We sell dark, rough-sawn timber dining furniture and have no piece for wine and glasses to go with it.
We need a freestanding wine cabinet with an open serving space, closed cupboards, a drawer and a bottle rack.

1. Volume: 2,000 a year, delivered assembled. Two people carry it in, so at most 75 kg.
2. Size: at most 1650 wide, 480 deep and 1550 mm high, handles included. Leave 60 mm clear underneath for cleaning.
3. Serving space: at least 1150 wide, 350 deep and 220 mm high, with nothing standing in it.
4. Cupboards: some contents on show, the rest hidden. At least 0.5 m² of shelf that the owner can set to other heights.
5. Each shelf and each cupboard floor carries 15 kg. Shelves sag no more than 2 mm.
6. Rack: four 750 ml bottles lying down, 75 to 82 mm across, about 310 mm long and up to 1.5 kg each, reached without opening anything.
7. Drawer: carries 10 kg, travels at least 300 mm and needs at most 25 N of pull.
8. Doors: open at least 120 degrees, stay shut by themselves and let go at 35 N or less.
9. The top and the serving space each carry 30 kg, spread out.
10. Tipping: it stands unfixed with every door open and the loaded drawer out. Fixed to wall studs at 406 mm centres, it resists a forward pull of 250 N at the middle of the top edge.
11. Environment: heated dining rooms, 35 to 65% relative humidity. Any glass must break safely.
12. Visible fronts match the saw-marked faces of our tables.

The maker is a furniture factory with sawing, planing, routing, boring, pressing and spraying, and regular suppliers of board, metalwork, castings, mouldings, glass and fittings.

## Design

**What the loads add up to**

Top and serving space take 30 kg each, four shelves 60 kg, three cupboard floors 45 kg, drawer 10 kg and bottles 6 kg. That is 181 kg, or about 250 kg with the cabinet itself. The hard cases are the middle of a wide case standing on corner feet, and tipping with everything open.

**The bottle sets the bay, the drawer sets the depth**

Four bottles at a 95 mm pitch leave 13 mm between 82 mm bottles. Four pitches and one 38 mm support strip make 418 mm, so a bay is 419 wide. Three equal bays and two 19 mm uprights make 1295; two 76 mm posts and 26 mm overhangs bring the width to 1499.

A stock 350 mm slide goes with a 369 mm drawer box. With a 20 mm front and 5 mm spare behind, the inside is 394 deep. The back sits 9 mm inside the rear faces of the posts, which leaves room for the wall fittings. The top overhangs the front by 26, just past the 25 mm pulls, so the depth is 432.

Upwards: 70 clear, a 38 rail, 959 of bay, a 19 rail, 248 of open niche, a 38 rail and a 25 top make 1397. The middle bay holds a 642 door opening, a 138 rack opening and a 141 drawer opening, with two 19 rails between.

| Choice | Taken | Alternative, and why it loses |
|---|---|---|
| Bays | three of 419 | Two at the width limit are 713 each; the same load sags a shelf (713/419)³ = 4.9 times as far lengthwise |
| Support of the middle | glued back as a web | Deeper bottom rails need about 98 mm of height to sag only 1 mm, taken from the doors; extra middle feet rock on an uneven floor |
| Top | plywood panel in solid edging | Solid 25 mm wood weighs about 12 kg against under 8, and moves 432 × 1.25% = 5.4 mm across the grain |
| Hidden part of doors | solid slats | Saw marks 0.8 deep would cut through common plywood face veneers |
| Hinges | butt hinges | A 35 mm cup set 4 mm in reaches 39 mm into a 50 mm stile, and breaks into its 18 mm groove |

The 1.25% is 5% of moisture change at 0.25% movement each.

**Keeping the middle up without middle feet**

Each partition carries about 48 kg of contents and a share of the case, say 600 N. The two bottom rails alone (30 x 38, pinned at the ends, 10,000 MPa) would sag about 17 mm.

So the 3 mm plywood back is glued to posts, rails and partitions. Its shear is 600/(3 × 996) = 0.20 MPa. At a shear modulus of 500 MPa, that lets a partition drop 0.20/500 × 430 = 0.17 mm. The glue on the partition's edge sees 600/(15 × 940) = 0.04 MPa. The same sheet stops racking.

**Shelves that lift out but cannot slide off**

Each shelf is 12 mm plywood with a 10 x 19 acacia lip front and rear. The lips lie on four steel pins in holes at a 32 mm pitch. Notches round the posts leave 1 mm and locate the shelf. The lips alone would sag 1.2 mm at 15 kg and the panel 0.3 mm between them, 1.5 mm together. Since the panel helps the lips, I estimate 0.75 mm, and 1.1 mm after creep.

**Louvres that space themselves**

The two tall doors are glazed above and louvred below; the short one is all louvre. Separate slots for 27 slats would mean 54 a cabinet. Instead each stile has one groove, and the slats' tongues stand on each other in it. Whole slats come at a 55 mm pitch and lap 5 mm over the one below. A 1 mm relief between the tongues takes the 55 × 1.25% = 0.7 mm that a slat swells.

**A rack that bottles slide along**

Two scalloped rails alone stand 310 mm apart, and the straight body of a bottle is shorter than that, so it would drop between them. Five strips join the rails, level with the corners of the scallops and 57 mm apart. An 82 mm bottle then has 6.5 mm of headroom.

**Tipping**

At 90 degrees, two 5 kg doors and one of 3 kg hang 0.21 m out, and the 13.5 kg drawer 0.16 m out: 48 N·m. The other 51 kg acts about 0.19 m behind the front edge of the glides: 95 N·m. It stands. A 25 kg child on a door's edge, 0.4 m out, adds 98 N·m and tips it, so the wall straps are not optional.

Two straps, 812 mm apart to suit every second stud, sit 1353 mm up. A 250 N pull puts 250 × 1397/(2 × 1353) = 129 N on each, against a rating of 540 N. The bracket pries on its screw: 129 × 31/10 = 400 N in 20 mm of acacia.

**Pieces and how they are made**

| Pieces | Material | Process | What it asks of the shape |
|---|---|---|---|
| Posts | acacia | laminated, planed, routed, bored | round groove ends; holes clear of the groove |
| Long rails, lips, edgings | acacia | planed, crosscut, routed; dowel holes jig-bored | rebates and grooves run through |
| End rails, door frames | acacia | crosscut, grooved, tenoned | one 6 mm tongue and 6.2 mm groove throughout |
| Slats | acacia | ripped to a bevel, tongues and lap routed | one profile; end slats are parts of it |
| Floors, partitions, shelves | veneered plywood | routed from the sheet | stock thickness, 4 mm inside corners |
| End panels, top panel, rack floor, drawer bottom, backs | plywood | panel saw; top panel tongued, backs drilled on the router | rectangles |
| Rack rails | acacia | scallops routed, bored | 30 mm scallop radius |
| Drawer box | acacia | sawn, grooved, bored | one side piece for left and right |
| Pulls, 8,000 a year | S355 steel, 2.5 mm | progressive die, tumbled, powder coated | one thickness, one bend radius |

Front faces are scored with a vee cutter. The wood is stained and varnished, and the backs are painted, with the glue faces masked.

**Bought parts**

Bought in are full-extension soft-close slides (35 kg), loose-pin hinges, 3 kg magnetic catches, 4 mm toughened panes, shelf pins, glides, the label holder, anti-tip kits, dowels and screws.

**Order of assembly**

1. Lip the partitions; join them with the centre rails and rack floor.
2. Glue each floor into its two rails; screw the bottom under the partitions and glue the niche floor on top.
3. Glue up the two ends separately. Press them and the top rails onto the core, and square it. Only the rail dowels are wet at this stage.
4. Screw on the top from below. Fit rack, slides and catches, then the back and anti-tip kits.
5. Set the shelves, hang the doors and run in the drawer.

**Check against the brief**

| Need | Verdict |
|---|---|
| 2,000 a year, assembled, 75 kg | met: these processes suit the volume; 67.8 kg in dense acacia |
| Size, clearance | met: 1499 x 432 x 1397, pulls included; 70 clear |
| Serving space | met: 1295 x 394 x 248 |
| Show, hide, shelf area | met: glass and lapped slats; 4 × 0.419 × 0.369 = 0.62 m² |
| 15 kg, 2 mm sag | load met: four 15 kg pins to a shelf, floors held by rails and partitions; shelves sag about 1.5 mm at most when first loaded, creep to be tested |
| Four bottles | met, 6.5 mm headroom at 82 mm |
| Drawer | load and travel met (35 kg slides, 350 mm); pull to be tested, as soft-close springs add to it |
| Doors | met for angle: 185 degrees at the sides, 156 in the middle; magnets hold them shut; release about 30 N by the catch's rating, to be tested |
| 30 kg on top and in the niche | met: under half of the load, the front top rail alone stays under 5 MPa and sags 3.6 mm; partitions support the niche floor |
| Standing open | met, 95 against 48 N·m |
| 250 N pull | straps met; screws in the rail to be pull-tested |
| Humidity | to be tested: the slats' glued tongues cannot move as freely as their middles |
| Safe glass | met, toughened |
| Matching fronts | not shown yet: the solid front members are saw-marked, the drawer front over the middle 110 of its 137 mm, but a stained sample has to be compared with one of the tables |

Two points stay open until the buyer answers. The cabinet depends on the owner fitting the straps: can the carriers fit them on delivery instead? And the middle door, folded back past 90 degrees, lies in the way of the right one: may the right one have to be opened first?

design.py (build123d, millimetres) builds the pieces and their assembly, and ends with product, the parts list, where each made piece names the folder of its shop programs. Its other words: bodies: what moves as one, the first standing still; joins: how the copies of a body hold; joints: a tree, each at 0 in the pose drawn; holds_by: the pair that keeps a setting, or hand, or load; stops: copies that meet at the end of a range; order: each copy with the way it comes from, and how far; show: about six seconds of the product at work; carries: the load of its use; yearly: how many are made in a year; spec: the ratings, loads, sizes and flows of such a product. Part 1 of 2:

FILE: design.py
"""Rustic wine cabinet: a niche over two glazed doors, a drawer, a bottle rack and a louvred door."""
from itertools import cycle
from math import asin, atan2, degrees, hypot

from build123d import *

# Wooden edges that are drawn sharp are broken by sanding

X, Y, Z = Vector(1, 0, 0), Vector(0, 1, 0), Vector(0, 0, 1)
SIDES = LEFT, RIGHT = -1, 1
FACES = FRONT, REAR = 0, 1

# Joinery
FIT, PLAY = 0.2, 0.5  # room in a glued groove; room at the end of a tenon or the edge of a panel
EASE, POST_EASE = 1, 2  # broken edges
CORNER_R = 4  # routed inside corners
TONGUE_T, GROOVE_D = 6, 18  # one tongue and groove for doors, ends and top
GROOVE_W, TONGUE_L = TONGUE_T + FIT, GROOVE_D - PLAY
PANEL_T, FLOOR_T, PARTITION_T, BACK_T = 12, 9, 15, 3  # veneered plywood
REBATE_W, DADO_D = 9, 4  # seats of floors and partitions
PILOT, SCREW_ROOM = 0.7, 0.5  # pilot hole as a share of the screw; room round a screw and under its tip
HOLE_ROOM = 2  # spare depth for a dowel, pin or stem

# Saw marks across the grain of the show faces: the random scores are a repeating pattern of vee cuts
SAW_DEPTH, SAW_REPEAT, SAW_AT = 0.8, 150, (5, 12, 33, 47, 52, 76, 98, 105, 129, 141)  # places within one repeat
SAW_SPANS = (0.1, 0.9), (0.4, 0.9), (0.1, 0.6), (0.2, 0.9), (0.1, 0.5)  # from and to, as shares of the face's width

# Dowels: diameter, length, depth of the hole in a face
RAIL_DOWEL, DOWEL, SMALL_DOWEL = (8, 40, 21), (8, 30, 12), (6, 25, 8)
# Screws and pins: diameter, length
BACK_SCREW, TOP_SCREW, FLOOR_SCREW, FRONT_SCREW, BLOCK_SCREW = (3, 16), (4, 55), (4, 40), (4, 25), (4, 30)
HINGE_SCREW, STRIKE_SCREW, SLIDE_SCREW, SLIDE_HEAD = (3.5, 16), (2.5, 12), (4, 12), 1.5  # the slides' screws have low, flat-bottomed heads
PULL_SCREW, LABEL_SCREW, CATCH_SCREW, STRAP_SCREW = (3.5, 16), (2.2, 9.5), (2.9, 16), (4.2, 25)
BEAD_PIN, BEAD_PILOT = (1.6, 30), (1.3, 15)  # the pin's point goes on past its pilot

# Standard loose-pin butt hinge 60 x 40
HINGE_L, HINGE_W, HINGE_T, HINGE_K, HINGE_PIN, HINGE_N = 60, 40, 1.5, 6.5, 3.5, 3  # leaves, knuckle, pin, knuckles
HINGE_HOLE, HINGE_SINK, HINGE_HX, HINGE_HY = 4, 7.4, 13, (-21, 0, 21)  # screw holes, from the pin and along it
HINGE_TIP_D, HINGE_TIP_H, HINGE_TIP_R = 6.5, 1.9, 0.4
# Standard magnetic catch 40 x 13
CATCH_L, CATCH_W, CATCH_H, CATCH_BLOCK, CATCH_EAR, CATCH_PROUD, CATCH_POLE = 40, 13, 13, 20, 3, 0.8, 9  # housing and poles
CATCH_HX, CATCH_SLOT, CATCH_SLOT_L = 30, 3.5, 6  # the slots set the door flush
CATCH_SL, CATCH_SW, CATCH_ST, CATCH_SX, CATCH_SHOLE, CATCH_SINK = 30, 12, 1.2, 23, 3.4, 5.4  # strike plate
# Standard full-extension drawer slide 45 x 350
SLIDE_L, SLIDE_H, SLIDE_MH, SLIDE_DH, SLIDE_DEEP, SLIDE_T, SLIDE_BALL = 350, 45, 37.4, 29.8, 12.7, 1.2, 3.5  # its three rails
SLIDE_HOLE, SLIDE_CX, SLIDE_DX = 4.5, (37, 165, 325), (35, 175, 315)  # screw holes in cabinet and drawer rail, from the front
# Standard shelf support pin 5 x 16
SUPPORT_D, SUPPORT_L, SUPPORT_IN, SUPPORT_COLLAR, SUPPORT_COLLAR_T = 5, 16, 7.5, 7, 1.5
# Stock anti-tip kit: two cranked brackets and a locking strap; the two kits stand two stud bays apart
BRACKET_L, BRACKET_W, BRACKET_T, BRACKET_HOLE, BRACKET_CRANK, BRACKET_BAR = 36, 20, 2, 5, 4, 5
STRAP_W, STRAP_T, STRAP_LOOP, STRAP_LOCK = 7.6, 1.6, 160, (12, 14, 5)  # the loop as shipped; the lock's width, length and height
STRAP_X, BAG = (-406, 406), (80, 60, 9)

# Case
WIDTH, DEPTH, HEIGHT = 1499, 432, 1397
TOP_T, OVERHANG, POST_W, FOOT_TAPER = 25, 26, 76, 16
CLEARANCE, RAIL_H, LIP, NICHE_H, NICHE_D = 70, 38, 19, 248, 394
POST_D, TOP_RAIL_T, FLOOR_RAIL_T, NICHE_RAIL_D, EDGING_W, END_RAIL_H = 36, 25, 30, 46, 70, 50
BACK_LAP, DOWEL_IN, DOWEL_PITCH, CENTRE_RAIL_D = 20, 10, 16, 50
SPAN, CASE_D = WIDTH - 2 * (OVERHANG + POST_W), DEPTH - OVERHANG
BAY = (SPAN - 2 * LIP) / 3
SILL_Z, CASE_H = CLEARANCE + RAIL_H, HEIGHT - TOP_T
NICHE_Z = CASE_H - RAIL_H - NICHE_H
HEAD_Z, SEAM_Z = NICHE_Z - LIP, NICHE_Z - RAIL_H / 2
LEVELS = SILL_Z, NICHE_Z, CASE_H  # upper faces of the long rails
POST_Y = 0, CASE_D - POST_D
END_X, END_W = (SPAN + POST_W) / 2, CASE_D - 2 * POST_D
PARTITION_X, PARTITION_TOP = (BAY + PARTITION_T) / 2, NICHE_Z - FLOOR_T + DADO_D
RACK_Z, DRAWER_Z = 769, 926  # upper faces of the centre rails
TOP_SCREW_X, FLOOR_SCREW_Y = (-600, -200, 200, 600), (90, 205, 320)
LIP_DOWEL_Z, CENTRE_DOWEL_Y = (150, 590, 1030), (10, 32)
BACK_RAIL_X, BACK_UPRIGHT_Z = (-495, -165, 165, 495), range(214, HEAD_Z, 160)  # these screws hold the back while its glue sets
BACK_POST_Z = *BACK_UPRIGHT_Z, NICHE_Z + NICHE_H / 2
BACK_RAIL_Z = SILL_Z - RAIL_H / 2, SEAM_Z - RAIL_H / 4, SEAM_Z + RAIL_H / 4, CASE_H - RAIL_H / 2
BACK_SCREWS = ([(x, z) for z in BACK_RAIL_Z for x in BACK_RAIL_X]
               + [(s * (SPAN + BACK_LAP) / 2, z) for s in SIDES for z in BACK_POST_Z]
               + [(s * PARTITION_X, z) for s in SIDES for z in BACK_UPRIGHT_Z])
BACKS = LOWER_BACK, UPPER_BACK = (CLEARANCE, SEAM_Z), (SEAM_Z, CASE_H)

# Shelves, on pins of the 32 mm cabinet system
SHELF_Z = 443, 763
SHELF_T, SHELF_Y, SHELF_LIP_D, SHELF_ROOM, PIN_PITCH, PIN_HOLES = 12, (22, 391), 10, 1, 32, 5
SHELF_W = SPAN / 2 - BAY / 2 - PARTITION_T - 2 * (SUPPORT_COLLAR_T + PLAY)
SHELF_X = (SPAN / 2 + BAY / 2 + PARTITION_T) / 2
PIN_Y = SHELF_Y[FRONT] + SHELF_LIP_D / 2, SHELF_Y[REAR] - SHELF_LIP_D / 2
PIN_Z = [z - LIP - SUPPORT_D / 2 for z in SHELF_Z]
PIN_ROW = [z + (k - PIN_HOLES // 2) * PIN_PITCH for z in PIN_Z for k in range(PIN_HOLES)]

# Rack for four 750 ml bottles, each on the edges of two strips that run on level with the scallops' corners
BOTTLES, BOTTLE_PITCH, SCALLOP_W, SCALLOP_D, RACK_H, RACK_Y = 4, 95, 57, 21, 61, 2
STRIP_L, STRIP_W = 310, BOTTLE_PITCH - SCALLOP_W
SCALLOP_R = (SCALLOP_W ** 2 / 4 + SCALLOP_D ** 2) / (2 * SCALLOP_D)
STRIP_X = [(k - BOTTLES / 2) * BOTTLE_PITCH for k in range(BOTTLES + 1)]

# Doors; heights are from a door's lower edge
GAP, FRAME_W, GLASS_H, SLAT_PITCH, HINGE_IN = 2, 50, 400, 55, 84
DOOR_T, GLASS_T, GLASS_Y, GLASS_BED, GLASS_ROOM, BEAD_W, BEAD_PIN_AT = 20, 4, 6, 1, 2, 10, 110
SLAT_FRONT, SLAT_THIN, SLAT_LAP, SLAT_ROOM = 2, 5, 6, 1
CHEEK, DOOR_Z, FIELD_W = (DOOR_T - TONGUE_T) / 2, SILL_Z + GAP, BAY - 2 * GAP - 2 * FRAME_W
TALL, SHORT = HEAD_Z - GAP - DOOR_Z, RACK_Z - LIP - GAP - DOOR_Z
GLASS_Z = TALL - FRAME_W - GLASS_H / 2
LOUVRE_H = {TALL: TALL - 3 * FRAME_W - GLASS_H, SHORT: SHORT - 2 * FRAME_W}
SLATS = {h: int(LOUVRE_H[h] / SLAT_PITCH - 0.5) for h in LOUVRE_H}  # whole ones, between two narrow ones
SLAT_REST = {h: (LOUVRE_H[h] - SLATS[h] * SLAT_PITCH) / 2 for h in LOUVRE_H}
SLAT_W, SLAT_BACK = SLAT_PITCH + SLAT_LAP, CHEEK + TONGUE_T
TOP_SLAT = {h: (0, rest) for h, rest in SLAT_REST.items()}
BOTTOM_SLAT = {h: (SLAT_PITCH - rest, SLAT_W) for h, rest in SLAT_REST.items()}
HINGE_Z = {TALL: (HINGE_IN, TALL / 2, TALL - HINGE_IN), SHORT: (HINGE_IN, SHORT - HINGE_IN)}
DOORS = {"left door": (-BAY - LIP, LEFT, TALL), "right door": (BAY + LIP, RIGHT, TALL),
         "centre door": (0, RIGHT, SHORT)}  # middle, hinged side, height
BEAD_T = DOOR_T - GLASS_Y - GLASS_T - GLASS_BED
BEAD_Y, PANE = DOOR_T - BEAD_T / 2, [size + 2 * (GROOVE_D - GLASS_ROOM) for size in (FIELD_W, GLASS_H)]

# Drawer; heights are from the lower edge of its front, but those of the bottom, dowels and front screws from the box's lower edge
FRONT_H, DRAWER_PULL_Z, LABEL_Z = HEAD_Z - DRAWER_Z - 2 * GAP, 50, 99
BOX_L, BOX_H, BOX_T, BOX_Z, BOTTOM_Z, BOTTOM_IN = 369, 107, 13, 9, 12, 6
BOX_DOWEL_Z, FRONT_SCREW_X, FRONT_SCREW_Z = (32, 92), 140, (40, 85)

# Hardware
PULL_L, PULL_W, PULL_CENTRES, PULL_BRIDGE, PULL_HOLE = 140, 20, 122, 103, 4
PULL_H, PULL_T, PULL_R = 25, 2.5, 2.5
LABEL_L, LABEL_W, LABEL_RIM, LABEL_EAR_R, LABEL_CENTRES, LABEL_HOLE = 72, 32, 5, 6, 77, 2.5
LABEL_CORNER_R, LABEL_EDGE_R = 2, 0.8
LABEL_T, LABEL_EAR_T, CARD_T, CARD_LAP, DRAFT = 3, 1.5, 1, 2, 3
HINGE_OUT = 3.5  # the pin stands so far before the front
HINGE_SCREW_Y, HINGE_SEAT = HINGE_HX - HINGE_OUT, HINGE_T + HINGE_SCREW[0] - HINGE_SINK / 2  # a screw's place, and its head over the wood
BLOCK_L, BLOCK_W, BLOCK_T, BLOCK_SCREW_Y = 60, 40, 19, 22
CATCH_Y, CATCH_SCREW_Y = DOOR_T + CATCH_ST, (CATCH_W + CATCH_PROUD) / 2
STRIKE_SEAT = CATCH_ST + STRIKE_SCREW[0] - CATCH_SINK / 2  # a screw's head over the wood; it lies below the strike's face
CATCH_X = {TALL: PARTITION_T - LIP + BLOCK_T, SHORT: BLOCK_T}  # the catch's seat, from the edge of the opening
SLIDE_Y, SLIDE_Z = DOOR_T + (BOX_L - SLIDE_L) / 2, DRAWER_Z + GAP + BOX_Z + BOX_H / 2
SLIDE_ROOM = SLIDE_DEEP + PLAY / 2  # the slides take a box up to 1 under size, never over
BOX_IN = BAY - 2 * (SLIDE_ROOM + BOX_T)
GLIDE_D, GLIDE_T, GLIDE_STEM_D, GLIDE_STEM_L, GLIDE_RIB = 20, 3, 6, 12, 4
GLIDE_Y = GLIDE_D / 2, CASE_D - GLIDE_D / 2  # at the feet's outer faces, against tipping
STRAP_Z, BRACKET_EYE = CASE_H - RAIL_H / 2, BRACKET_L - BRACKET_W / 2 - BRACKET_BAR  # the strap bears so far from the screw


# ---- Features

def block(x, y, z, mode=Mode.ADD):
    """A block between three pairs of limits."""
    with Locations(tuple((a + b) / 2 for a, b in (x, y, z))):
        Box(*(abs(b - a) for a, b in (x, y, z)), mode=mode)


def cut(x, y, z):
    block(x, y, z, Mode.SUBTRACT)


def about(size, middle=0):
    return middle - size / 2, middle + size / 2


def facing(normal, points):
    """Places on a face, each with its z axis pointing out of it."""
    return [Plane(point, z_dir=normal).location for point in points]


def bore(normal, points, d, depth):
    """Holes at the points of a face that looks along normal."""
    with Locations(*facing(normal, points)):
        Hole(d / 2, depth)


def pilot(normal, points, screw, through):
    """Pilot holes for screws that first pass through so much of other pieces."""
    bore(normal, points, round(PILOT * screw[0], 1), screw[1] - through + SCREW_ROOM)


def sunk_pilot(normal, points, screw, seat):
    """Pilot holes under a thin plate, sunk for the part of each head that passes it."""
    d, length = screw
    with Locations(*facing(normal, points)):
        CounterSinkHole(round(PILOT * d, 1) / 2, d - seat + SCREW_ROOM / 2, length - seat + SCREW_ROOM, 90)


def hinge_pilots(normal, x, middles):
    sunk_pilot(normal, [(x, HINGE_SCREW_Y, z + dz) for z in middles for dz in HINGE_HY], HINGE_SCREW, HINGE_SEAT)


def countersink(normal, points, screw):
    with Locations(*facing(normal, points)):
        CounterSinkHole((screw[0] + SCREW_ROOM) / 2, screw[0], counter_sink_angle=90)


def face_dowels(normal, points, dowel):
    bore(normal, points, dowel[0], dowel[2])


def end_dowels(normal, points, dowel):
    bore(normal, points, dowel[0], dowel[1] + HOLE_ROOM - dowel[2])


def ease_front():
    chamfer(faces().sort_by(Axis.Y)[0].edges(), EASE)


def saw_cut(length):
    """A vee along y that is deepest in its middle and runs out at both ends."""
    side = hypot(SAW_DEPTH, SAW_DEPTH)
    with BuildPart() as vee:
        Wedge(side, length / 2, side, *[side / 2] * 4, rotation=(0, 45, 0), align=(Align.CENTER, Align.MIN, Align.CENTER))
        mirror(about=Plane.XZ)
    return vee.part


def saw_marks(middle, grain, length, width, normal=-Y):
    """Scores the field of a show face that lies round this middle."""
    along = [start + x for start in range(0, int(length), SAW_REPEAT) for x in SAW_AT if start + x < length - SAW_AT[0]]
    cuts = [Pos(0, (a + b - 1) / 2 * width) * saw_cut((b - a) * width) for a, b in SAW_SPANS]
    add([Plane(middle, grain, normal) * Pos(x - length / 2, 0) * vee for x, vee in zip(along, cycle(cuts))], mode=Mode.SUBTRACT)


def tenons(length, width, cheek):
    """Full-width tenons on both ends of a rail, so far behind its face."""
    block(about(length + 2 * TONGUE_L), (cheek, cheek + TONGUE_T), (0, width))


def groove(length, width, cheek):
    cut(about(length + 2 * TONGUE_L), about(GROOVE_W, cheek + TONGUE_T / 2), (width - GROOVE_D, width))


# ---- Case

def rail_size(level, face):
    """Depth and height of a long rail."""
    if level == CASE_H:
        return TOP_RAIL_T, RAIL_H
    return (NICHE_RAIL_D, LIP) if (level, face) == (NICHE_Z, FRONT) else (FLOOR_RAIL_T, RAIL_H)


def rail_dowels(level, face):
    """In from the rail's outer face, and up from its upper face."""
    flat = rail_size(level, face)[1] == LIP
    return [(DOWEL_IN, -LIP / 2), (DOWEL_IN + DOWEL_PITCH, -LIP / 2) if flat else (DOWEL_IN, LIP / 2 - RAIL_H)]


def post_dowels(level, face):
    return [(NICHE_D - y if face == REAR else y, level + z) for y, z in rail_dowels(level, face)]


def make_post(side, face):
    """The origin is on the floor, under the inner front edge."""
    with BuildPart() as post:
        with BuildSketch(Plane.XZ):
            Polygon((0, CLEARANCE), (side * FOOT_TAPER, GLIDE_T), (side * POST_W, GLIDE_T), (side * POST_W, CASE_H), (0, CASE_H), align=None)
        extrude(amount=POST_D, dir=Y)
        chamfer(edges().filter_by(Axis.Y, reverse=True), POST_EASE)
        with BuildSketch(Plane.XZ.offset(0 if face == REAR else GROOVE_D - POST_D)):  # groove for end rails and panel
            with Locations((side * POST_W / 2, (CLEARANCE + CASE_H) / 2)):
                SlotCenterToCenter(CASE_H - CLEARANCE, GROOVE_W, rotation=90)
        extrude(amount=GROOVE_D, dir=Y, mode=Mode.SUBTRACT)
        face_dowels(-side * X, [(0, y - POST_Y[face], z) for level in LEVELS for y, z in post_dowels(level, face)], RAIL_DOWEL)
        bore(-side * X, [(0, PIN_Y[face] - POST_Y[face], z) for z in PIN_ROW], SUPPORT_D, SUPPORT_IN + HOLE_ROOM)
        bore(-Z, [(side * (POST_W + FOOT_TAPER) / 2, GLIDE_Y[face] - POST_Y[face], GLIDE_T)], GLIDE_STEM_D, GLIDE_STEM_L + HOLE_ROOM)
        if face == FRONT:
            hinge_pilots(-side * X, 0, [DOOR_Z + z for z in HINGE_Z[TALL]])
            saw_marks((side * POST_W / 2, 0, (CLEARANCE + CASE_H) / 2), side * Z, CASE_H - CLEARANCE, POST_W)
        else:
            with BuildSketch(Plane.XZ.offset(-POST_D)):  # rebate for the back
                with Locations((0, CLEARANCE - CORNER_R)):
                    RectangleRounded(2 * BACK_LAP, CASE_H, CORNER_R, align=(Align.CENTER, Align.MIN))
            extrude(amount=CASE_D - NICHE_D, mode=Mode.SUBTRACT)
            pilot(Y, [(side * BACK_LAP / 2, NICHE_D - POST_Y[REAR], z) for z in BACK_POST_Z], BACK_SCREW, BACK_T)
    return post.part


def make_end_rail():
    with BuildPart() as rail:
        block(about(END_W), (0, DOOR_T), (0, END_RAIL_H))
        ease_front()
        tenons(END_W, END_RAIL_H, CHEEK)
        groove(END_W, END_RAIL_H, CHEEK)
    return rail.part


def make_end_panel():
    with BuildPart() as panel:
        Box(TONGUE_T, END_W + 2 * TONGUE_L, CASE_H - CLEARANCE - 2 * (END_RAIL_H - TONGUE_L))
    return panel.part


def make_rail(level, face):
    """A long rail; the origin is the middle of its upper outer edge."""
    depth, height = rail_size(level, face)
    with BuildPart() as rail:
        block(about(SPAN), (0, depth), (-height, 0))
        if face == FRONT:
            ease_front()
        else:
            pilot(-Y, [(x, 0, z - level) for x in BACK_RAIL_X for z in BACK_RAIL_Z if 0 < level - z < height], BACK_SCREW, BACK_T)
        if level == CASE_H:
            countersink(-Z, [(x, depth / 2, -height) for x in TOP_SCREW_X], TOP_SCREW)
        else:
            cut(about(SPAN), (depth - REBATE_W, depth), (-FLOOR_T, 0))
        if (level, face) == (CASE_H, REAR):
            pilot(-Y, [(x, 0, STRAP_Z - level) for x in STRAP_X], STRAP_SCREW, BACK_T + BRACKET_T)
        for s in SIDES:
            end_dowels(s * X, [(s * SPAN / 2, y, z) for y, z in rail_dowels(level, face)], RAIL_DOWEL)
        if face == FRONT:
            saw_marks((0, 0, -height / 2), X, SPAN, height)
    return rail.part


def make_floor(level):
    """The bottom or the niche floor: it lies in the long rails' rebates, and fills the recesses between the posts."""
    front, rear = (rail_size(level, face)[0] - REBATE_W for face in FACES)
    with BuildPart() as floor:
        with BuildSketch():
            with Locations((0, front)):
                Rectangle(2 * (END_X - PLAY) - (DOOR_T if level == SILL_Z else TONGUE_T), NICHE_D - rear - front - PLAY, align=(Align.CENTER, Align.MIN))
            with Locations(*[(s * END_X, y + POST_D / 2) for s in SIDES for y in POST_Y]):
                RectangleRounded(POST_W + 2 * PLAY, POST_D + 2 * PLAY, CORNER_R, mode=Mode.SUBTRACT)
        extrude(amount=-FLOOR_T)
        for s in SIDES:
            if level == SILL_Z:
                countersink(-Z, [(s * PARTITION_X, y, -FLOOR_T) for y in FLOOR_SCREW_Y], FLOOR_SCREW)
            else:
                cut(about(PARTITION_T + FIT, s * PARTITION_X), (0, NICHE_D), (-FLOOR_T, DADO_D - FLOOR_T))
    return floor.part

def make_partition(side):
    """The origin is on the floor at the front, in the plane of the face toward the centre bay."""
    middle, outer = side * PARTITION_T / 2, side * PARTITION_T
    with BuildPart() as partition:
        with BuildSketch(Plane.YZ):
            with Locations((DOOR_T, SILL_Z)):
                Rectangle(NICHE_D - DOOR_T, PARTITION_TOP - SILL_Z, align=Align.MIN)
            for y, face in zip((0, NICHE_D), FACES):  # notches for the niche rails
                depth, height = rail_size(NICHE_Z, face)
                with Locations((y, NICHE_Z)):
                    RectangleRounded(2 * (depth + CORNER_R), 2 * height, CORNER_R, mode=Mode.SUBTRACT)
        extrude(amount=outer)
        with BuildSketch(Plane.YZ):  # housing for the rack floor
            with Locations(((CENTRE_RAIL_D + NICHE_D) / 2, RACK_Z - FLOOR_T / 2)):
                SlotCenterToCenter(NICHE_D - CENTRE_RAIL_D, FLOOR_T + FIT)
        extrude(amount=side * DADO_D, mode=Mode.SUBTRACT)
        face_dowels(-side * X, [(0, CENTRE_DOWEL_Y[1], z - LIP / 2) for z in (RACK_Z, DRAWER_Z)], DOWEL)
        end_dowels(-Y, [(middle, DOOR_T, z) for z in LIP_DOWEL_Z], SMALL_DOWEL)
        bore(side * X, [(outer, y, z) for y in PIN_Y for z in PIN_ROW], SUPPORT_D, SUPPORT_IN + HOLE_ROOM)
        pilot(-side * X, [(0, SLIDE_Y + y, SLIDE_Z) for y in SLIDE_CX], SLIDE_SCREW, SLIDE_T)
        pilot(-Z, [(middle, y, SILL_Z) for y in FLOOR_SCREW_Y], FLOOR_SCREW, FLOOR_T)
        pilot(Y, [(middle, NICHE_D, z) for z in BACK_UPRIGHT_Z], BACK_SCREW, BACK_T)
        for x, way, height in [(outer, side, TALL)] + [(0, RIGHT, SHORT)] * (side == LEFT):
            pilot(way * X, [(x, CATCH_Y + BLOCK_SCREW_Y, z) for z in about(CATCH_HX, DOOR_Z + height / 2)], BLOCK_SCREW, BLOCK_T)
    return partition.part


def make_partition_lip(side):
    with BuildPart() as lip:
        block((0, side * LIP), (0, DOOR_T), (SILL_Z, HEAD_Z))
        ease_front()
        face_dowels(Y, [(side * PARTITION_T / 2, DOOR_T, z) for z in LIP_DOWEL_Z], SMALL_DOWEL)
        face_dowels(-side * X, [(0, CENTRE_DOWEL_Y[0], z - LIP / 2) for z in (RACK_Z, DRAWER_Z)], DOWEL)
        if side == RIGHT:
            hinge_pilots(-X, 0, [DOOR_Z + z for z in HINGE_Z[SHORT]])
        saw_marks((side * LIP / 2, 0, (SILL_Z + HEAD_Z) / 2), side * Z, HEAD_Z - SILL_Z, LIP)
    return lip.part


def make_centre_rail():
    with BuildPart() as rail:
        block(about(BAY), (0, CENTRE_RAIL_D), (-LIP, 0))
        ease_front()
        for s in SIDES:
            end_dowels(s * X, [(s * BAY / 2, y, -LIP / 2) for y in CENTRE_DOWEL_Y], DOWEL)
        saw_marks((0, 0, -LIP / 2), X, BAY, LIP)
    return rail.part


def make_rack_floor():
    with BuildPart() as floor:
        block(about(BAY + 2 * DADO_D - PLAY), (0, NICHE_D - CENTRE_RAIL_D - PLAY), (-FLOOR_T, 0))
    return floor.part


def make_back(low, high):
    """Glued to posts, rails and partitions, it is the web that carries the middle of the case."""
    with BuildPart() as back:
        block(about(SPAN + 2 * (BACK_LAP - PLAY)), (0, BACK_T), (0, high - low - PLAY))
        countersink(Y, [(x, BACK_T, z - low) for x, z in BACK_SCREWS if low < z < high], BACK_SCREW)
        if high == CASE_H:
            bore(Y, [(x, BACK_T, STRAP_Z - low) for x in STRAP_X], BRACKET_HOLE, BACK_T)
    return back.part


def make_long_edging(face):
    """Drawn on edge: y = 0 is the upper face of the top, z = 0 its rim."""
    screws_in = TOP_RAIL_T / 2 + (OVERHANG if face == FRONT else CASE_D - NICHE_D)
    with BuildPart() as edging:
        block(about(WIDTH), (0, TOP_T), (0, EDGING_W))
        chamfer(edges().filter_by(Axis.Y, reverse=True).filter_by_position(Axis.Z, 0, EDGING_W / 2), EASE)
        groove(WIDTH, EDGING_W, PANEL_T - TONGUE_T)
        pilot(Y, [(x, TOP_T, screws_in) for x in TOP_SCREW_X], TOP_SCREW, RAIL_H)
        if face == FRONT:
            saw_marks((0, TOP_T / 2, 0), X, WIDTH, TOP_T, -Z)
    return edging.part


def make_side_edging():
    length = DEPTH - 2 * EDGING_W
    with BuildPart() as edging:
        block(about(length), (0, TOP_T), (0, EDGING_W))
        chamfer(edges().filter_by(Axis.X).group_by(Axis.Z)[0], EASE)
        tenons(length, EDGING_W, PANEL_T - TONGUE_T)
        groove(length, EDGING_W, PANEL_T - TONGUE_T)
    return edging.part


def make_top_panel():
    with BuildPart() as panel:
        with BuildSketch() as field:
            Rectangle(WIDTH - 2 * EDGING_W, DEPTH - 2 * EDGING_W)
        extrude(amount=-PANEL_T)
        with BuildSketch(Plane.XY.offset(-PANEL_T)):
            offset(field.sketch, TONGUE_L, kind=Kind.INTERSECTION)
        extrude(amount=TONGUE_T)
    return panel.part


# ---- Shelves and rack

def make_shelf():
    """It runs on between the posts to the end panel, and its notches keep it on its pins. Turned over, it serves the left bay."""
    post, wall = END_X - SHELF_X, END_X - SHELF_X - TONGUE_T / 2 - SHELF_ROOM
    with BuildPart() as shelf:
        with BuildSketch():
            with Locations((-SHELF_W / 2, SHELF_Y[FRONT] + SHELF_LIP_D)):
                Rectangle(SHELF_W / 2 + wall, SHELF_Y[REAR] - SHELF_Y[FRONT] - 2 * SHELF_LIP_D, align=Align.MIN)
            with Locations(*[(post, y + POST_D / 2) for y in POST_Y]):
                RectangleRounded(2 * post - SHELF_W, POST_D + 2 * SHELF_ROOM, CORNER_R, mode=Mode.SUBTRACT)
        extrude(amount=SHELF_T / 2, both=True)
    return shelf.part


def make_shelf_lip():
    """One on each long edge; they are the beams that lie on the pins."""
    with BuildPart() as lip:
        block(about(SHELF_W), (0, SHELF_LIP_D), (-LIP, 0))
        ease_front()
    return lip.part


def make_rack_rail():
    with BuildPart() as rail:
        with BuildSketch(Plane.XZ):
            Rectangle(BAY - PLAY, RACK_H, align=(Align.CENTER, Align.MIN))
            with Locations((0, RACK_H - SCALLOP_D + SCALLOP_R)), GridLocations(BOTTLE_PITCH, 0, BOTTLES, 1):
                Circle(SCALLOP_R, mode=Mode.SUBTRACT)
        extrude(amount=-LIP)
        ease_front()
        face_dowels(Y, [(x, LIP, RACK_H - LIP / 2) for x in STRIP_X], DOWEL)
        saw_marks((0, 0, (RACK_H - SCALLOP_D) / 2), -X, BAY, RACK_H - SCALLOP_D)
    return rail.part


def make_rack_strip():
    with BuildPart() as strip:
        Box(STRIP_L, STRIP_W, LIP)
        for s in SIDES:
            end_dowels(s * X, [(s * STRIP_L / 2, 0, 0)], DOWEL)
    return strip.part


# ---- Doors

def make_stile(side, height, hinged):
    """The stile on that side of a door; the origin is the foot of its grooved edge."""
    edge = side * FRAME_W
    with BuildPart() as stile:
        block((0, edge), (0, DOOR_T), (0, height))
        ease_front()
        cut((0, side * GROOVE_D), about(GROOVE_W, DOOR_T / 2), (0, height))
        if height == TALL:
            with BuildSketch(Plane.XZ.offset(-DOOR_T)):  # rebate for the pane
                with Locations((0, GLASS_Z)):
                    RectangleRounded(2 * GROOVE_D, GLASS_H + 2 * GROOVE_D, CORNER_R)
            extrude(amount=DOOR_T - GLASS_Y, mode=Mode.SUBTRACT)
            bore(-side * X, [(side * GROOVE_D, BEAD_Y, z) for z in about(2 * BEAD_PIN_AT, GLASS_Z)], *BEAD_PILOT)
        if hinged:
            seat = edge - side * (HINGE_K - GAP)
            for z in HINGE_Z[height]:
                cut((seat, edge), (0, DOOR_T), about(HINGE_L + PLAY, z))
            hinge_pilots(side * X, seat, HINGE_Z[height])
        else:
            strike = edge - side * (CATCH_X[height] + CATCH_H / 2 - GAP)
            pilot(-Y, [(edge / 2, 0, z) for z in about(PULL_CENTRES, TALL / 2)], PULL_SCREW, PULL_T)
            sunk_pilot(Y, [(strike, DOOR_T, z) for z in about(CATCH_SX, height / 2)], STRIKE_SCREW, STRIKE_SEAT)
        saw_marks((edge / 2, 0, height / 2), -Z if hinged else Z, height, FRAME_W)
    return stile.part


def make_door_rail(glazed):
    with BuildPart() as rail:
        block(about(FIELD_W), (0, DOOR_T), (0, FRAME_W))
        ease_front()
        tenons(FIELD_W, FRAME_W, CHEEK)
        if glazed:
            cut(about(FIELD_W + 2 * TONGUE_L), (GLASS_Y, DOOR_T), (FRAME_W - GROOVE_D, FRAME_W))
            bore(Z, [(x, BEAD_Y, FRAME_W - GROOVE_D) for x in about(2 * BEAD_PIN_AT)], *BEAD_PILOT)
        saw_marks((0, 0, FRAME_W / 2), -X, FIELD_W, FRAME_W)
    return rail.part


def slat_outline(low=0, high=SLAT_W):
    """The bevelled section of a whole slat, or of the part from low to high."""
    slope = (SLAT_BACK - SLAT_THIN - SLAT_FRONT) / SLAT_W
    return (SLAT_FRONT + slope * low, low), (SLAT_BACK, low), (SLAT_BACK, high), (SLAT_FRONT + slope * high, high)


def make_slat(low=0, high=SLAT_W):
    """Its tongues stand on those below, so the stack sets the pitch and the height of the rail above it."""
    length, (foot, _, _, head) = FIELD_W + 2 * TONGUE_L, [Vector(0, *corner) for corner in slat_outline(low, high)]
    with BuildPart() as slat:
        with BuildSketch(Plane.YZ):
            Polygon(*slat_outline(low, high), align=None)
        extrude(amount=length / 2, both=True)
        cut(about(length), (CHEEK, SLAT_BACK), (0, SLAT_LAP))  # laps over the slat below
        if high == SLAT_W:
            with BuildSketch(Plane.XZ):  # between the tongues it has room to swell, under the next slat's lap
                with Locations((0, high - SLAT_ROOM + CORNER_R)):
                    SlotOverall(FIELD_W, 2 * CORNER_R)
            extrude(amount=-SLAT_BACK, mode=Mode.SUBTRACT)
        for s in SIDES:
            cut((s * FIELD_W / 2, s * length / 2), (0, CHEEK), (low, high))
        saw_marks((foot + head) / 2, X, FIELD_W, high - low, X.cross(head - foot))
    return slat.part


def make_bead(upright):
    """The upright beads stand between the cross beads."""
    with BuildPart() as bead:
        Box(GLASS_H + 2 * (GROOVE_D - BEAD_W) if upright else FIELD_W + 2 * (GROOVE_D - CORNER_R), BEAD_T, BEAD_W)
        bore(Z, [(x, 0, BEAD_W / 2) for x in about(2 * BEAD_PIN_AT)], BEAD_PILOT[0], BEAD_W)
    return bead.part


def make_catch_block():
    """It brings the catch behind the door's pull stile."""
    with BuildPart() as mount:
        block(about(BLOCK_L), (0, BLOCK_W), (-BLOCK_T, 0))
        pilot(Z, [(x, CATCH_SCREW_Y, 0) for x in about(CATCH_HX)], CATCH_SCREW, CATCH_EAR)
        countersink(Z, [(x, BLOCK_SCREW_Y, 0) for x in about(CATCH_HX)], BLOCK_SCREW)
    return mount.part


# ---- Drawer

def make_drawer_front():
    with BuildPart() as front:
        block(about(BAY - 2 * GAP), (0, DOOR_T), (0, FRONT_H))
        ease_front()
        pilot(-Y, [(x, 0, DRAWER_PULL_Z) for x in about(PULL_CENTRES)], PULL_SCREW, PULL_T)
        pilot(-Y, [(x, 0, LABEL_Z) for x in about(LABEL_CENTRES)], LABEL_SCREW, LABEL_EAR_T)
        pilot(Y, [(s * FRONT_SCREW_X, DOOR_T, BOX_Z + z) for s in SIDES for z in FRONT_SCREW_Z], FRONT_SCREW, BOX_T)
        saw_marks((0, 0, FRONT_H / 2), X, BAY - 2 * GAP, FRONT_H)
    return front.part


def drawer_wall(length):
    """y = 0 is the inner face, grooved for the bottom."""
    block(about(length), (-BOX_T, 0), (0, BOX_H))
    cut(about(length), (-BOTTOM_IN, 0), (BOTTOM_Z, BOTTOM_Z + GROOVE_W))


def make_drawer_side():
    with BuildPart() as wall:
        drawer_wall(BOX_L)
        face_dowels(Y, [(x, 0, z) for x in about(BOX_L - BOX_T) for z in BOX_DOWEL_Z], SMALL_DOWEL)
        pilot(-Y, [(x - SLIDE_L / 2, -BOX_T, BOX_H / 2) for x in SLIDE_DX], SLIDE_SCREW, SLIDE_T)
    return wall.part


def make_drawer_end(face):
    with BuildPart() as wall:
        drawer_wall(BOX_IN)
        for s in SIDES:
            end_dowels(s * X, [(s * BOX_IN / 2, -BOX_T / 2, z) for z in BOX_DOWEL_Z], SMALL_DOWEL)
        if face == FRONT:
            countersink(Y, [(s * FRONT_SCREW_X, 0, z) for s in SIDES for z in FRONT_SCREW_Z], FRONT_SCREW)
    return wall.part


def make_drawer_bottom():
    lap = 2 * (BOTTOM_IN - PLAY)
    with BuildPart() as bottom:
        block(about(BOX_IN + lap), about(BOX_L - 2 * BOX_T + lap), (0, TONGUE_T))
    return bottom.part


# ---- Pull

def make_pull():
    leg, foot, grip = (PULL_BRIDGE - PULL_T) / 2, PULL_T / 2, PULL_H - PULL_T / 2
    with BuildPart() as pull:
        with BuildSketch(Plane.XZ):
            with BuildLine():
                FilletPolyline((-PULL_L / 2, foot), (-leg, foot), (-leg, grip), (leg, grip), (leg, foot), (PULL_L / 2, foot), radius=PULL_R + PULL_T / 2)
            trace(line_width=PULL_T)
        extrude(amount=PULL_W / 2, both=True)
        with BuildSketch():
            SlotOverall(PULL_L, PULL_W)
        extrude(amount=PULL_H, mode=Mode.INTERSECT)
        bore(Z, [(x, 0, PULL_T) for x in about(PULL_CENTRES)], PULL_HOLE, PULL_T)
    return pull.part


# ---- Bought parts; screws are drawn without their threads, and countersunk ones without their recess

def turned(*outline):
    """A round part from its (radius, height) outline, closed on the axis."""
    with BuildPart() as part:
        with BuildSketch(Plane.XZ):
            Polygon((0, outline[0][1]), *outline, (0, outline[-1][1]), align=None)
        revolve(axis=Axis.Z)
    return part.part


def make_wood_screw(d, length):
    return turned((d, 0), (d / 2, -d / 2), (d / 2, 1.2 * d - length), (0.1, -length))


def make_pan_screw(d, length, high=None):
    head, high = 0.94 * d, high or 0.8 * d
    with BuildPart() as screw:
        add(turned((head, high), (head, 0), (d / 2, 0), (d / 2, 0.8 * d - length), (0.1 * d, -length)))
        fillet(edges().sort_by(Axis.Z)[-1], high / 2)
        for size in ((d, d / 4), (d / 4, d)):  # cross recess
            cut(about(size[0]), about(size[1]), (high / 2, high))
    return screw.part


def make_bead_pin(d, length):
    return turned((0.75 * d, 0), (0.75 * d, -d / 2), (d / 2, -d), (d / 2, 1.6 * d - length), (0.1, -length))


def make_dowel(d, length, _):
    r, end = d / 2 - 0.025, length / 2  # glue flutes left off
    return turned((r - 1, -end), (r, 1 - end), (r, end - 1), (r - 1, end))


def make_glide():
    # The ribs are 6.6 across, and are drawn as the hole squeezes them
    r, core, rib = GLIDE_D / 2, GLIDE_STEM_D / 2 - 0.4, GLIDE_STEM_D / 2 + 0.03
    ribs = [point for z in range(GLIDE_T + 1, GLIDE_T + GLIDE_STEM_L, GLIDE_RIB) for point in ((core, z), (rib, z), (rib, z + 1), (core, z + GLIDE_RIB - 1))]
    return turned((r - 1, 0), (r, 1), (r, GLIDE_T), (core, GLIDE_T), *ribs)


def make_support_pin():
    with BuildPart() as pin:
        with Locations((0, 0, -SUPPORT_IN)):
            Cylinder(SUPPORT_D / 2, SUPPORT_L, align=(Align.CENTER, Align.CENTER, Align.MIN))
        chamfer(edges().filter_by(GeomType.CIRCLE), 0.1 * SUPPORT_D)
        Cylinder(SUPPORT_COLLAR / 2, SUPPORT_COLLAR_T, align=(Align.CENTER, Align.CENTER, Align.MIN))
    return pin.part


def hinge_helper(side, knuckles):
    pitch = HINGE_L / HINGE_N
    with BuildPart() as leaf:
        with Locations((side * (HINGE_W + HINGE_K + 0.4) / 4, 0, HINGE_T / 2)):
            Box((HINGE_W - HINGE_K - 0.4) / 2, HINGE_L, HINGE_T)
        for k in knuckles:
            low = -HINGE_L / 2 + k * pitch + 0.1 * (k > 0)  # play between the knuckles
            high = -HINGE_L / 2 + (k + 1) * pitch - 0.1 * (k < HINGE_N - 1)
            with Locations((side * (HINGE_K + 0.4) / 4, (low + high) / 2, HINGE_T / 2)):
                Box(HINGE_K / 2 + 0.2, high - low, HINGE_T)
            with Locations(Location((0, (low + high) / 2, HINGE_K / 2), (90, 0, 0))):
                Cylinder(HINGE_K / 2, high - low)
        with Locations(Location((0, 0, HINGE_K / 2), (90, 0, 0))):
            Cylinder(HINGE_PIN / 2 + 0.05, HINGE_L, mode=Mode.SUBTRACT)
        with Locations(*[(side * HINGE_HX, y, HINGE_T) for y in HINGE_HY]):
            CounterSinkHole(HINGE_HOLE / 2, HINGE_SINK / 2, counter_sink_angle=90)
    return leaf.part

def make_hinge_fixed_leaf():
    with BuildPart() as tip:
        Cylinder(HINGE_TIP_D / 2, HINGE_TIP_H)
        fillet(tip.edges().filter_by(GeomType.CIRCLE), HINGE_TIP_R)
    with BuildPart() as leaf:
        add(hinge_helper(-1, range(0, HINGE_N, 2)))
        with Locations(Location((0, -(HINGE_L + HINGE_TIP_H) / 2, HINGE_K / 2), (90, 0, 0))):
            add(tip.part)
        with Locations(Location((0, -HINGE_L / 2 + 1.5, HINGE_K / 2), (90, 0, 0))):
            Cylinder(HINGE_PIN / 2 + 0.05, 4)  # the lower tip's plug, pressed in
    return leaf.part


def make_hinge_moving_leaf():
    return hinge_helper(1, range(1, HINGE_N, 2))


def make_hinge_pin():
    with BuildPart() as pin:
        with Locations(Location((0, (HINGE_L + HINGE_TIP_H) / 2, HINGE_K / 2), (90, 0, 0))):
            Cylinder(HINGE_TIP_D / 2, HINGE_TIP_H)
        fillet(pin.edges().filter_by(GeomType.CIRCLE), HINGE_TIP_R)
        with Locations(Location((0, 2.2, HINGE_K / 2), (90, 0, 0))):
            Cylinder(HINGE_PIN / 2, HINGE_L - 3.4)
    return pin.part


def make_catch():
    # The magnet floats in its housing; they are drawn as one
    with BuildPart() as catch:
        block(about(CATCH_L), (CATCH_PROUD, CATCH_W), (0, CATCH_EAR))
        fillet(edges().filter_by(Axis.Z), 3)
        block(about(CATCH_BLOCK), (CATCH_PROUD, CATCH_W), (0, CATCH_H))
        block(about(CATCH_BLOCK - 4), (0, CATCH_PROUD), about(CATCH_POLE, CATCH_H / 2))
        with BuildSketch():
            with Locations(*[(x, CATCH_SCREW_Y) for x in about(CATCH_HX)]):
                SlotOverall(CATCH_SLOT_L, CATCH_SLOT, rotation=90)
        extrude(amount=CATCH_EAR, mode=Mode.SUBTRACT)
    return catch.part


def make_catch_strike():
    with BuildPart() as strike:
        with Locations((0, -CATCH_ST / 2, CATCH_H / 2)):
            Box(CATCH_SL, CATCH_ST, CATCH_SW)
        fillet(edges().filter_by(Axis.Y), 2)
        with Locations(*[Location((x, 0, CATCH_H / 2), (-90, 0, 0)) for x in (-CATCH_SX / 2, CATCH_SX / 2)]):
            CounterSinkHole(CATCH_SHOLE / 2, CATCH_SINK / 2, depth=CATCH_ST, counter_sink_angle=90)
    return strike.part


def slide_helper(height, web, lip, turned, back, front):
    low = min(web, lip)
    with BuildPart() as rail:
        with BuildSketch(Plane.YZ.offset(back)):
            with Locations((0, low)):
                Rectangle(height, abs(lip - web), align=(Align.CENTER, Align.MIN))
            with Locations((0, low + (SLIDE_T if web < lip else -SLIDE_T))):
                Rectangle(height - 2 * SLIDE_T - 2 * turned, abs(lip - web), align=(Align.CENTER, Align.MIN), mode=Mode.SUBTRACT)
            with Locations((0, (web + lip) / 2)):
                Rectangle(height - 2 * SLIDE_T, abs(lip - web) - 2 * SLIDE_T, mode=Mode.SUBTRACT)  # the edges turn in over the balls
        extrude(amount=front - back)
        fillet(rail.edges().filter_by(Axis.X).group_by(Axis.Z)[0 if web < lip else -1], SLIDE_T)
    return rail.part


def make_slide_cabinet_rail():
    with BuildPart() as rail:
        add(slide_helper(SLIDE_H, 0, SLIDE_DEEP - 1.8, 1.5, -SLIDE_L, 0))
        with Locations(*[Location((-SLIDE_L / 2, s * (SLIDE_H + SLIDE_MH - 2 * SLIDE_T) / 4, 7.6), (0, 90, 0)) for s in (-1, 1)]):
            Cylinder(SLIDE_BALL / 2 + 0.05, SLIDE_L + 1, mode=Mode.SUBTRACT)  # the balls' tracks
        with Locations((-SLIDE_L + SLIDE_T / 2, 0, 0)):
            Box(SLIDE_T, SLIDE_H / 3, SLIDE_DEEP - 3, align=(Align.CENTER, Align.CENTER, Align.MIN))  # the stop at the back
        with Locations(*[(-x, 0, SLIDE_T) for x in SLIDE_CX]):
            Hole(SLIDE_HOLE / 2)
        with BuildSketch():
            with Locations(*[(-x - 16, 0) for x in SLIDE_CX[:2]]):
                SlotOverall(10, SLIDE_HOLE, rotation=90)
        extrude(amount=SLIDE_T, mode=Mode.SUBTRACT)  # to set the height
    return rail.part


def make_slide_middle_rail():
    with BuildPart() as rail:
        add(slide_helper(SLIDE_MH, 3.4, SLIDE_DEEP - 1.4, 1.5, 3 - SLIDE_L, -1))
        with Locations(*[(-x, 0, 4) for x in SLIDE_CX]):
            Hole(5)  # lets the cabinet's screws through
        with Locations(*[Location((-0.74 * SLIDE_L, s * (SLIDE_H + SLIDE_MH - 2 * SLIDE_T) / 4, 7.6), (0, 90, 0)) for s in (-1, 1)]):
            Cylinder(SLIDE_BALL / 2, 0.44 * SLIDE_L)  # the outer rows of balls, drawn as bars
        with Locations(*[Location((-0.26 * SLIDE_L, s * (SLIDE_MH + SLIDE_DH - 2 * SLIDE_T) / 4, 7.6), (0, 90, 0)) for s in (-1, 1)]):
            Cylinder(SLIDE_BALL / 2, 0.44 * SLIDE_L)  # the inner rows
    return rail.part


def make_slide_drawer_rail():
    with BuildPart() as rail:
        add(slide_helper(SLIDE_DH, SLIDE_DEEP, 5.2, 0, 3 - SLIDE_L, 0))
        with Locations(*[Location((-SLIDE_L / 2, s * (SLIDE_MH + SLIDE_DH - 2 * SLIDE_T) / 4, 7.6), (0, 90, 0)) for s in (-1, 1)]):
            Cylinder(SLIDE_BALL / 2 + 0.05, SLIDE_L + 1, mode=Mode.SUBTRACT)
        with Locations(*[(-x, 0, SLIDE_DEEP) for x in SLIDE_DX]):
            Hole(SLIDE_HOLE / 2)
    return rail.part


def make_label_holder():
    with BuildPart() as holder:
        with BuildSketch():
            RectangleRounded(LABEL_L, LABEL_W, LABEL_CORNER_R)
        extrude(amount=LABEL_T, taper=DRAFT)
        with BuildSketch():
            SlotCenterToCenter(LABEL_L, 2 * LABEL_EAR_R)
        extrude(amount=LABEL_EAR_T, taper=DRAFT)
        with BuildSketch(Plane.XY.offset(LABEL_T)):
            RectangleRounded(LABEL_L - 2 * LABEL_RIM, LABEL_W - 2 * LABEL_RIM, LABEL_CORNER_R / 2)
        extrude(amount=-LABEL_T, taper=DRAFT, mode=Mode.SUBTRACT)
        fillet(faces().sort_by(Axis.Z)[-1].edges(), LABEL_EDGE_R)
        cut(about(LABEL_L - 2 * (LABEL_RIM - CARD_LAP)), (LABEL_RIM - CARD_LAP - LABEL_W / 2, LABEL_W / 2), (0, CARD_T))  # the card slides in from above
        bore(Z, [(x, 0, LABEL_EAR_T) for x in about(LABEL_CENTRES)], LABEL_HOLE, LABEL_EAR_T)
    return holder.part


def make_pane():
    with BuildPart() as pane:
        with BuildSketch(Plane.XZ):
            RectangleRounded(*PANE, CORNER_R)
        extrude(amount=-GLASS_T)
    return pane.part


def make_strap_bracket():
    """The origin is under its screw; the eye is cranked off the seat, toward -y."""
    tip, seat, eye = BRACKET_W / 2 - BRACKET_L, BRACKET_T / 2, BRACKET_T / 2 + BRACKET_CRANK
    with BuildPart() as bracket:
        with BuildSketch(Plane.YZ):
            with BuildLine():
                FilletPolyline((BRACKET_W / 2, seat), (-BRACKET_W / 3, seat), (-BRACKET_W / 3 - BRACKET_CRANK, eye), (tip, eye), radius=1.5 * BRACKET_T)
            trace(line_width=BRACKET_T)
        extrude(amount=BRACKET_W / 2, both=True)
        cut(about(STRAP_W + 2), (-BRACKET_EYE, BRACKET_BAR - BRACKET_EYE), (0, eye + seat))
        bore(Z, [(0, 0, BRACKET_T)], BRACKET_HOLE, BRACKET_T)
    return bracket.part


def make_strap():
    """A loop through both brackets, drawn hanging as shipped; with the wall bracket fixed, the owner pulls it tight through its lock."""
    inside, (wide, long, high) = BRACKET_T + 2 * PLAY, STRAP_LOCK
    with BuildPart() as strap:
        with BuildSketch(Plane.YZ):
            RectangleRounded(STRAP_LOOP + 2 * STRAP_T, inside + 2 * STRAP_T, STRAP_T + PLAY)
            RectangleRounded(STRAP_LOOP, inside, PLAY, mode=Mode.SUBTRACT)
        extrude(amount=STRAP_W / 2, both=True)
        block(about(wide), about(long), (-BRACKET_T / 2, high - BRACKET_T / 2))
    return strap.part


def make_wall_fixings():
    # The wall brackets' screws and plugs are drawn as their bag
    with BuildPart() as bag:
        Box(*BAG, align=(Align.CENTER, Align.CENTER, Align.MIN))
        fillet(faces().sort_by(Axis.Z)[-1].edges(), BAG[2] / 2)
    return bag.part


# ---- Places

def copies(piece, places):
    return [place * piece for place in places]


def at(origin, x_dir, z_dir):
    return Plane(origin, x_dir, z_dir).location


def rail_place(level, face):
    return Location((0, face * NICHE_D, level), (0, 0, face * 180))


def stile_place(door, hinged):
    x, side, _ = DOORS[door]
    return Pos(x + (side if hinged else -side) * FIELD_W / 2, 0, DOOR_Z)


def slat_places(height, rows):
    return [Pos(x, 0, DOOR_Z + FRAME_W + SLAT_REST[h] + k * SLAT_PITCH) for x, _, h in DOORS.values() if h == height for k in rows]


def screwed(places, centres, z):
    """Two screws in each fitting."""
    return [place * Pos(x, 0, z) for place in places for x in about(centres)]


def hinge_x(x, side):
    return x + side * (BAY - HINGE_K) / 2


def swing(reach, proud):
    """The angle at which a door meets an edge that lies so far beside its hinge and so far proud of the front."""
    return round(180 - degrees(atan2(proud - HINGE_OUT, reach) - asin(HINGE_OUT / hypot(reach, proud - HINGE_OUT))), 1)


def leaf_place(pin, s):
    """The leaf on that side of a shut hinge."""
    return at(pin, -s * Y, -s * X) * Pos(0, 0, -HINGE_K / 2)


GLAZED_X = [x for x, _, h in DOORS.values() if h == TALL]
HINGES = [((hinge_x(x, s), -HINGE_OUT, DOOR_Z + z), s) for x, s, h in DOORS.values() for z in HINGE_Z[h]]
DRAWER = Pos(0, 0, DRAWER_Z + GAP)
BOX = DRAWER * Pos(0, DOOR_T + BOX_L / 2, BOX_Z)
PULLS = ([at((x - s * (FIELD_W + FRAME_W) / 2, 0, DOOR_Z + TALL / 2), Z, -Y) for x, s, _ in DOORS.values()]
         + [DRAWER * at((0, 0, DRAWER_PULL_Z), X, -Y)])
LABEL = DRAWER * at((0, 0, LABEL_Z), X, -Y)
CATCHES = [at((x - s * (BAY / 2 - CATCH_X[h]), CATCH_Y, DOOR_Z + h / 2), -s * Z, s * X) for x, s, h in DOORS.values()]
SLIDES = [at((s * BAY / 2, SLIDE_Y, SLIDE_Z), -Y, -s * X) for s in SIDES]
BEAD_WAYS = [-X, X], [-Z, Z]  # upright and cross beads, seen from the middle of the pane
UPRIGHT_BEADS, CROSS_BEADS = ([at(Vector(x, BEAD_Y, DOOR_Z + GLASS_Z) + way * ((size - BEAD_W) / 2 + GROOVE_D), way.cross(Y), -way)
                               for x in GLAZED_X for way in ways] for ways, size in zip(BEAD_WAYS, (FIELD_W, GLASS_H)))
SHELVES = [(s, z) for s in SIDES for z in SHELF_Z]
BRACKETS = [at((x, NICHE_D + BACK_T, STRAP_Z), -X, Y) for x in STRAP_X]
LOOP = Pos(0, -BRACKET_EYE - STRAP_LOOP / 2, 0)  # the middle of the strap, from the cabinet's bracket
RACK_FACES = RACK_Y + LIP, RACK_Y + LIP + STRIP_L
SIDE_NAMES, FACE_NAMES = {LEFT: "Left", RIGHT: "Right"}, ("Front", "Rear")
RAIL_NAMES = {(level, face): f"{FACE_NAMES[face]} {name} rail" for level, name in zip(LEVELS, ("bottom", "niche", "top")) for face in FACES}
POST_NAMES = {(s, face): f"{SIDE_NAMES[s]} {FACE_NAMES[face].lower()} post" for s in SIDES for face in FACES}

# Each dowel: its place, the way out of the face-bored piece, that piece and the end-bored one
DOWELS = {
    "Rail dowel": [((s * SPAN / 2, y, z), -s * X, POST_NAMES[s, face] + "-1", rail + "-1")
                   for s in SIDES for (level, face), rail in RAIL_NAMES.items() for y, z in post_dowels(level, face)],
    "Lip dowel": [((s * PARTITION_X, DOOR_T, z), Y, f"{name} partition lip-1", f"{name} partition-1") for s, name in SIDE_NAMES.items() for z in LIP_DOWEL_Z],
    "Centre dowel": [((s * BAY / 2, y, z - LIP / 2), -s * X, f"{name} {piece}-1", f"Centre rail-{k}") for s, name in SIDE_NAMES.items()
                     for k, z in enumerate((RACK_Z, DRAWER_Z), 1) for y, piece in zip(CENTRE_DOWEL_Y, ("partition lip", "partition"))],
    "Rack dowel": [((x, RACK_FACES[face], RACK_Z + RACK_H - LIP / 2), (Y, -Y)[face], f"Rack rail-{face + 1}", f"Rack strip-{k}")
                   for face in FACES for k, x in enumerate(STRIP_X, 1)],
    "Drawer dowel": [(BOX.position + (s * BOX_IN / 2, y, z), -s * X, f"Drawer side-{k}", f"{end} drawer end-1") for k, s in enumerate(SIDES, 1)
                     for y, end in zip(about(BOX_L - BOX_T), FACE_NAMES) for z in BOX_DOWEL_Z]}


def dowels(name, size):
    _, length, in_face = size
    return copies(make_dowel(*size), [facing(way, [point])[0] * Pos(0, 0, (length + HOLE_ROOM) / 2 - in_face) for point, way, *_ in DOWELS[name]])


def hinge_screws(on_jamb):
    leaves = [(pin, s if on_jamb else -s) for pin, s in HINGES]
    return [leaf_place(pin, s) * Pos(-s * HINGE_HX, y, HINGE_SEAT) for pin, s in leaves for y in HINGE_HY]


if __name__ == "__main__":
    assembly = Compound(children=[
        Pos(-SPAN / 2, 0, 0) * make_post(LEFT, FRONT),  # Left front post-1
        Pos(SPAN / 2, 0, 0) * make_post(RIGHT, FRONT),  # Right front post-1
        Pos(-SPAN / 2, POST_Y[REAR], 0) * make_post(LEFT, REAR),  # Left rear post-1
        Pos(SPAN / 2, POST_Y[REAR], 0) * make_post(RIGHT, REAR),  # Right rear post-1
        *copies(make_end_rail(), [at((s * (END_X + DOOR_T / 2), CASE_D / 2, z), s * up * Y, up * Z) for s in SIDES for z, up in ((CLEARANCE, 1), (CASE_H, -1))]),  # End rail
        *copies(make_end_panel(), [Pos(s * END_X, CASE_D / 2, (CLEARANCE + CASE_H) / 2) for s in SIDES]),  # End panel
        *copies(make_glide(), [Pos(s * (END_X + FOOT_TAPER / 2), y, 0) for s in SIDES for y in GLIDE_Y]),  # Glide
        rail_place(SILL_Z, FRONT) * make_rail(SILL_Z, FRONT),  # Front bottom rail-1
        rail_place(SILL_Z, REAR) * make_rail(SILL_Z, REAR),  # Rear bottom rail-1
        rail_place(NICHE_Z, FRONT) * make_rail(NICHE_Z, FRONT),  # Front niche rail-1
        rail_place(NICHE_Z, REAR) * make_rail(NICHE_Z, REAR),  # Rear niche rail-1
        rail_place(CASE_H, FRONT) * make_rail(CASE_H, FRONT),  # Front top rail-1
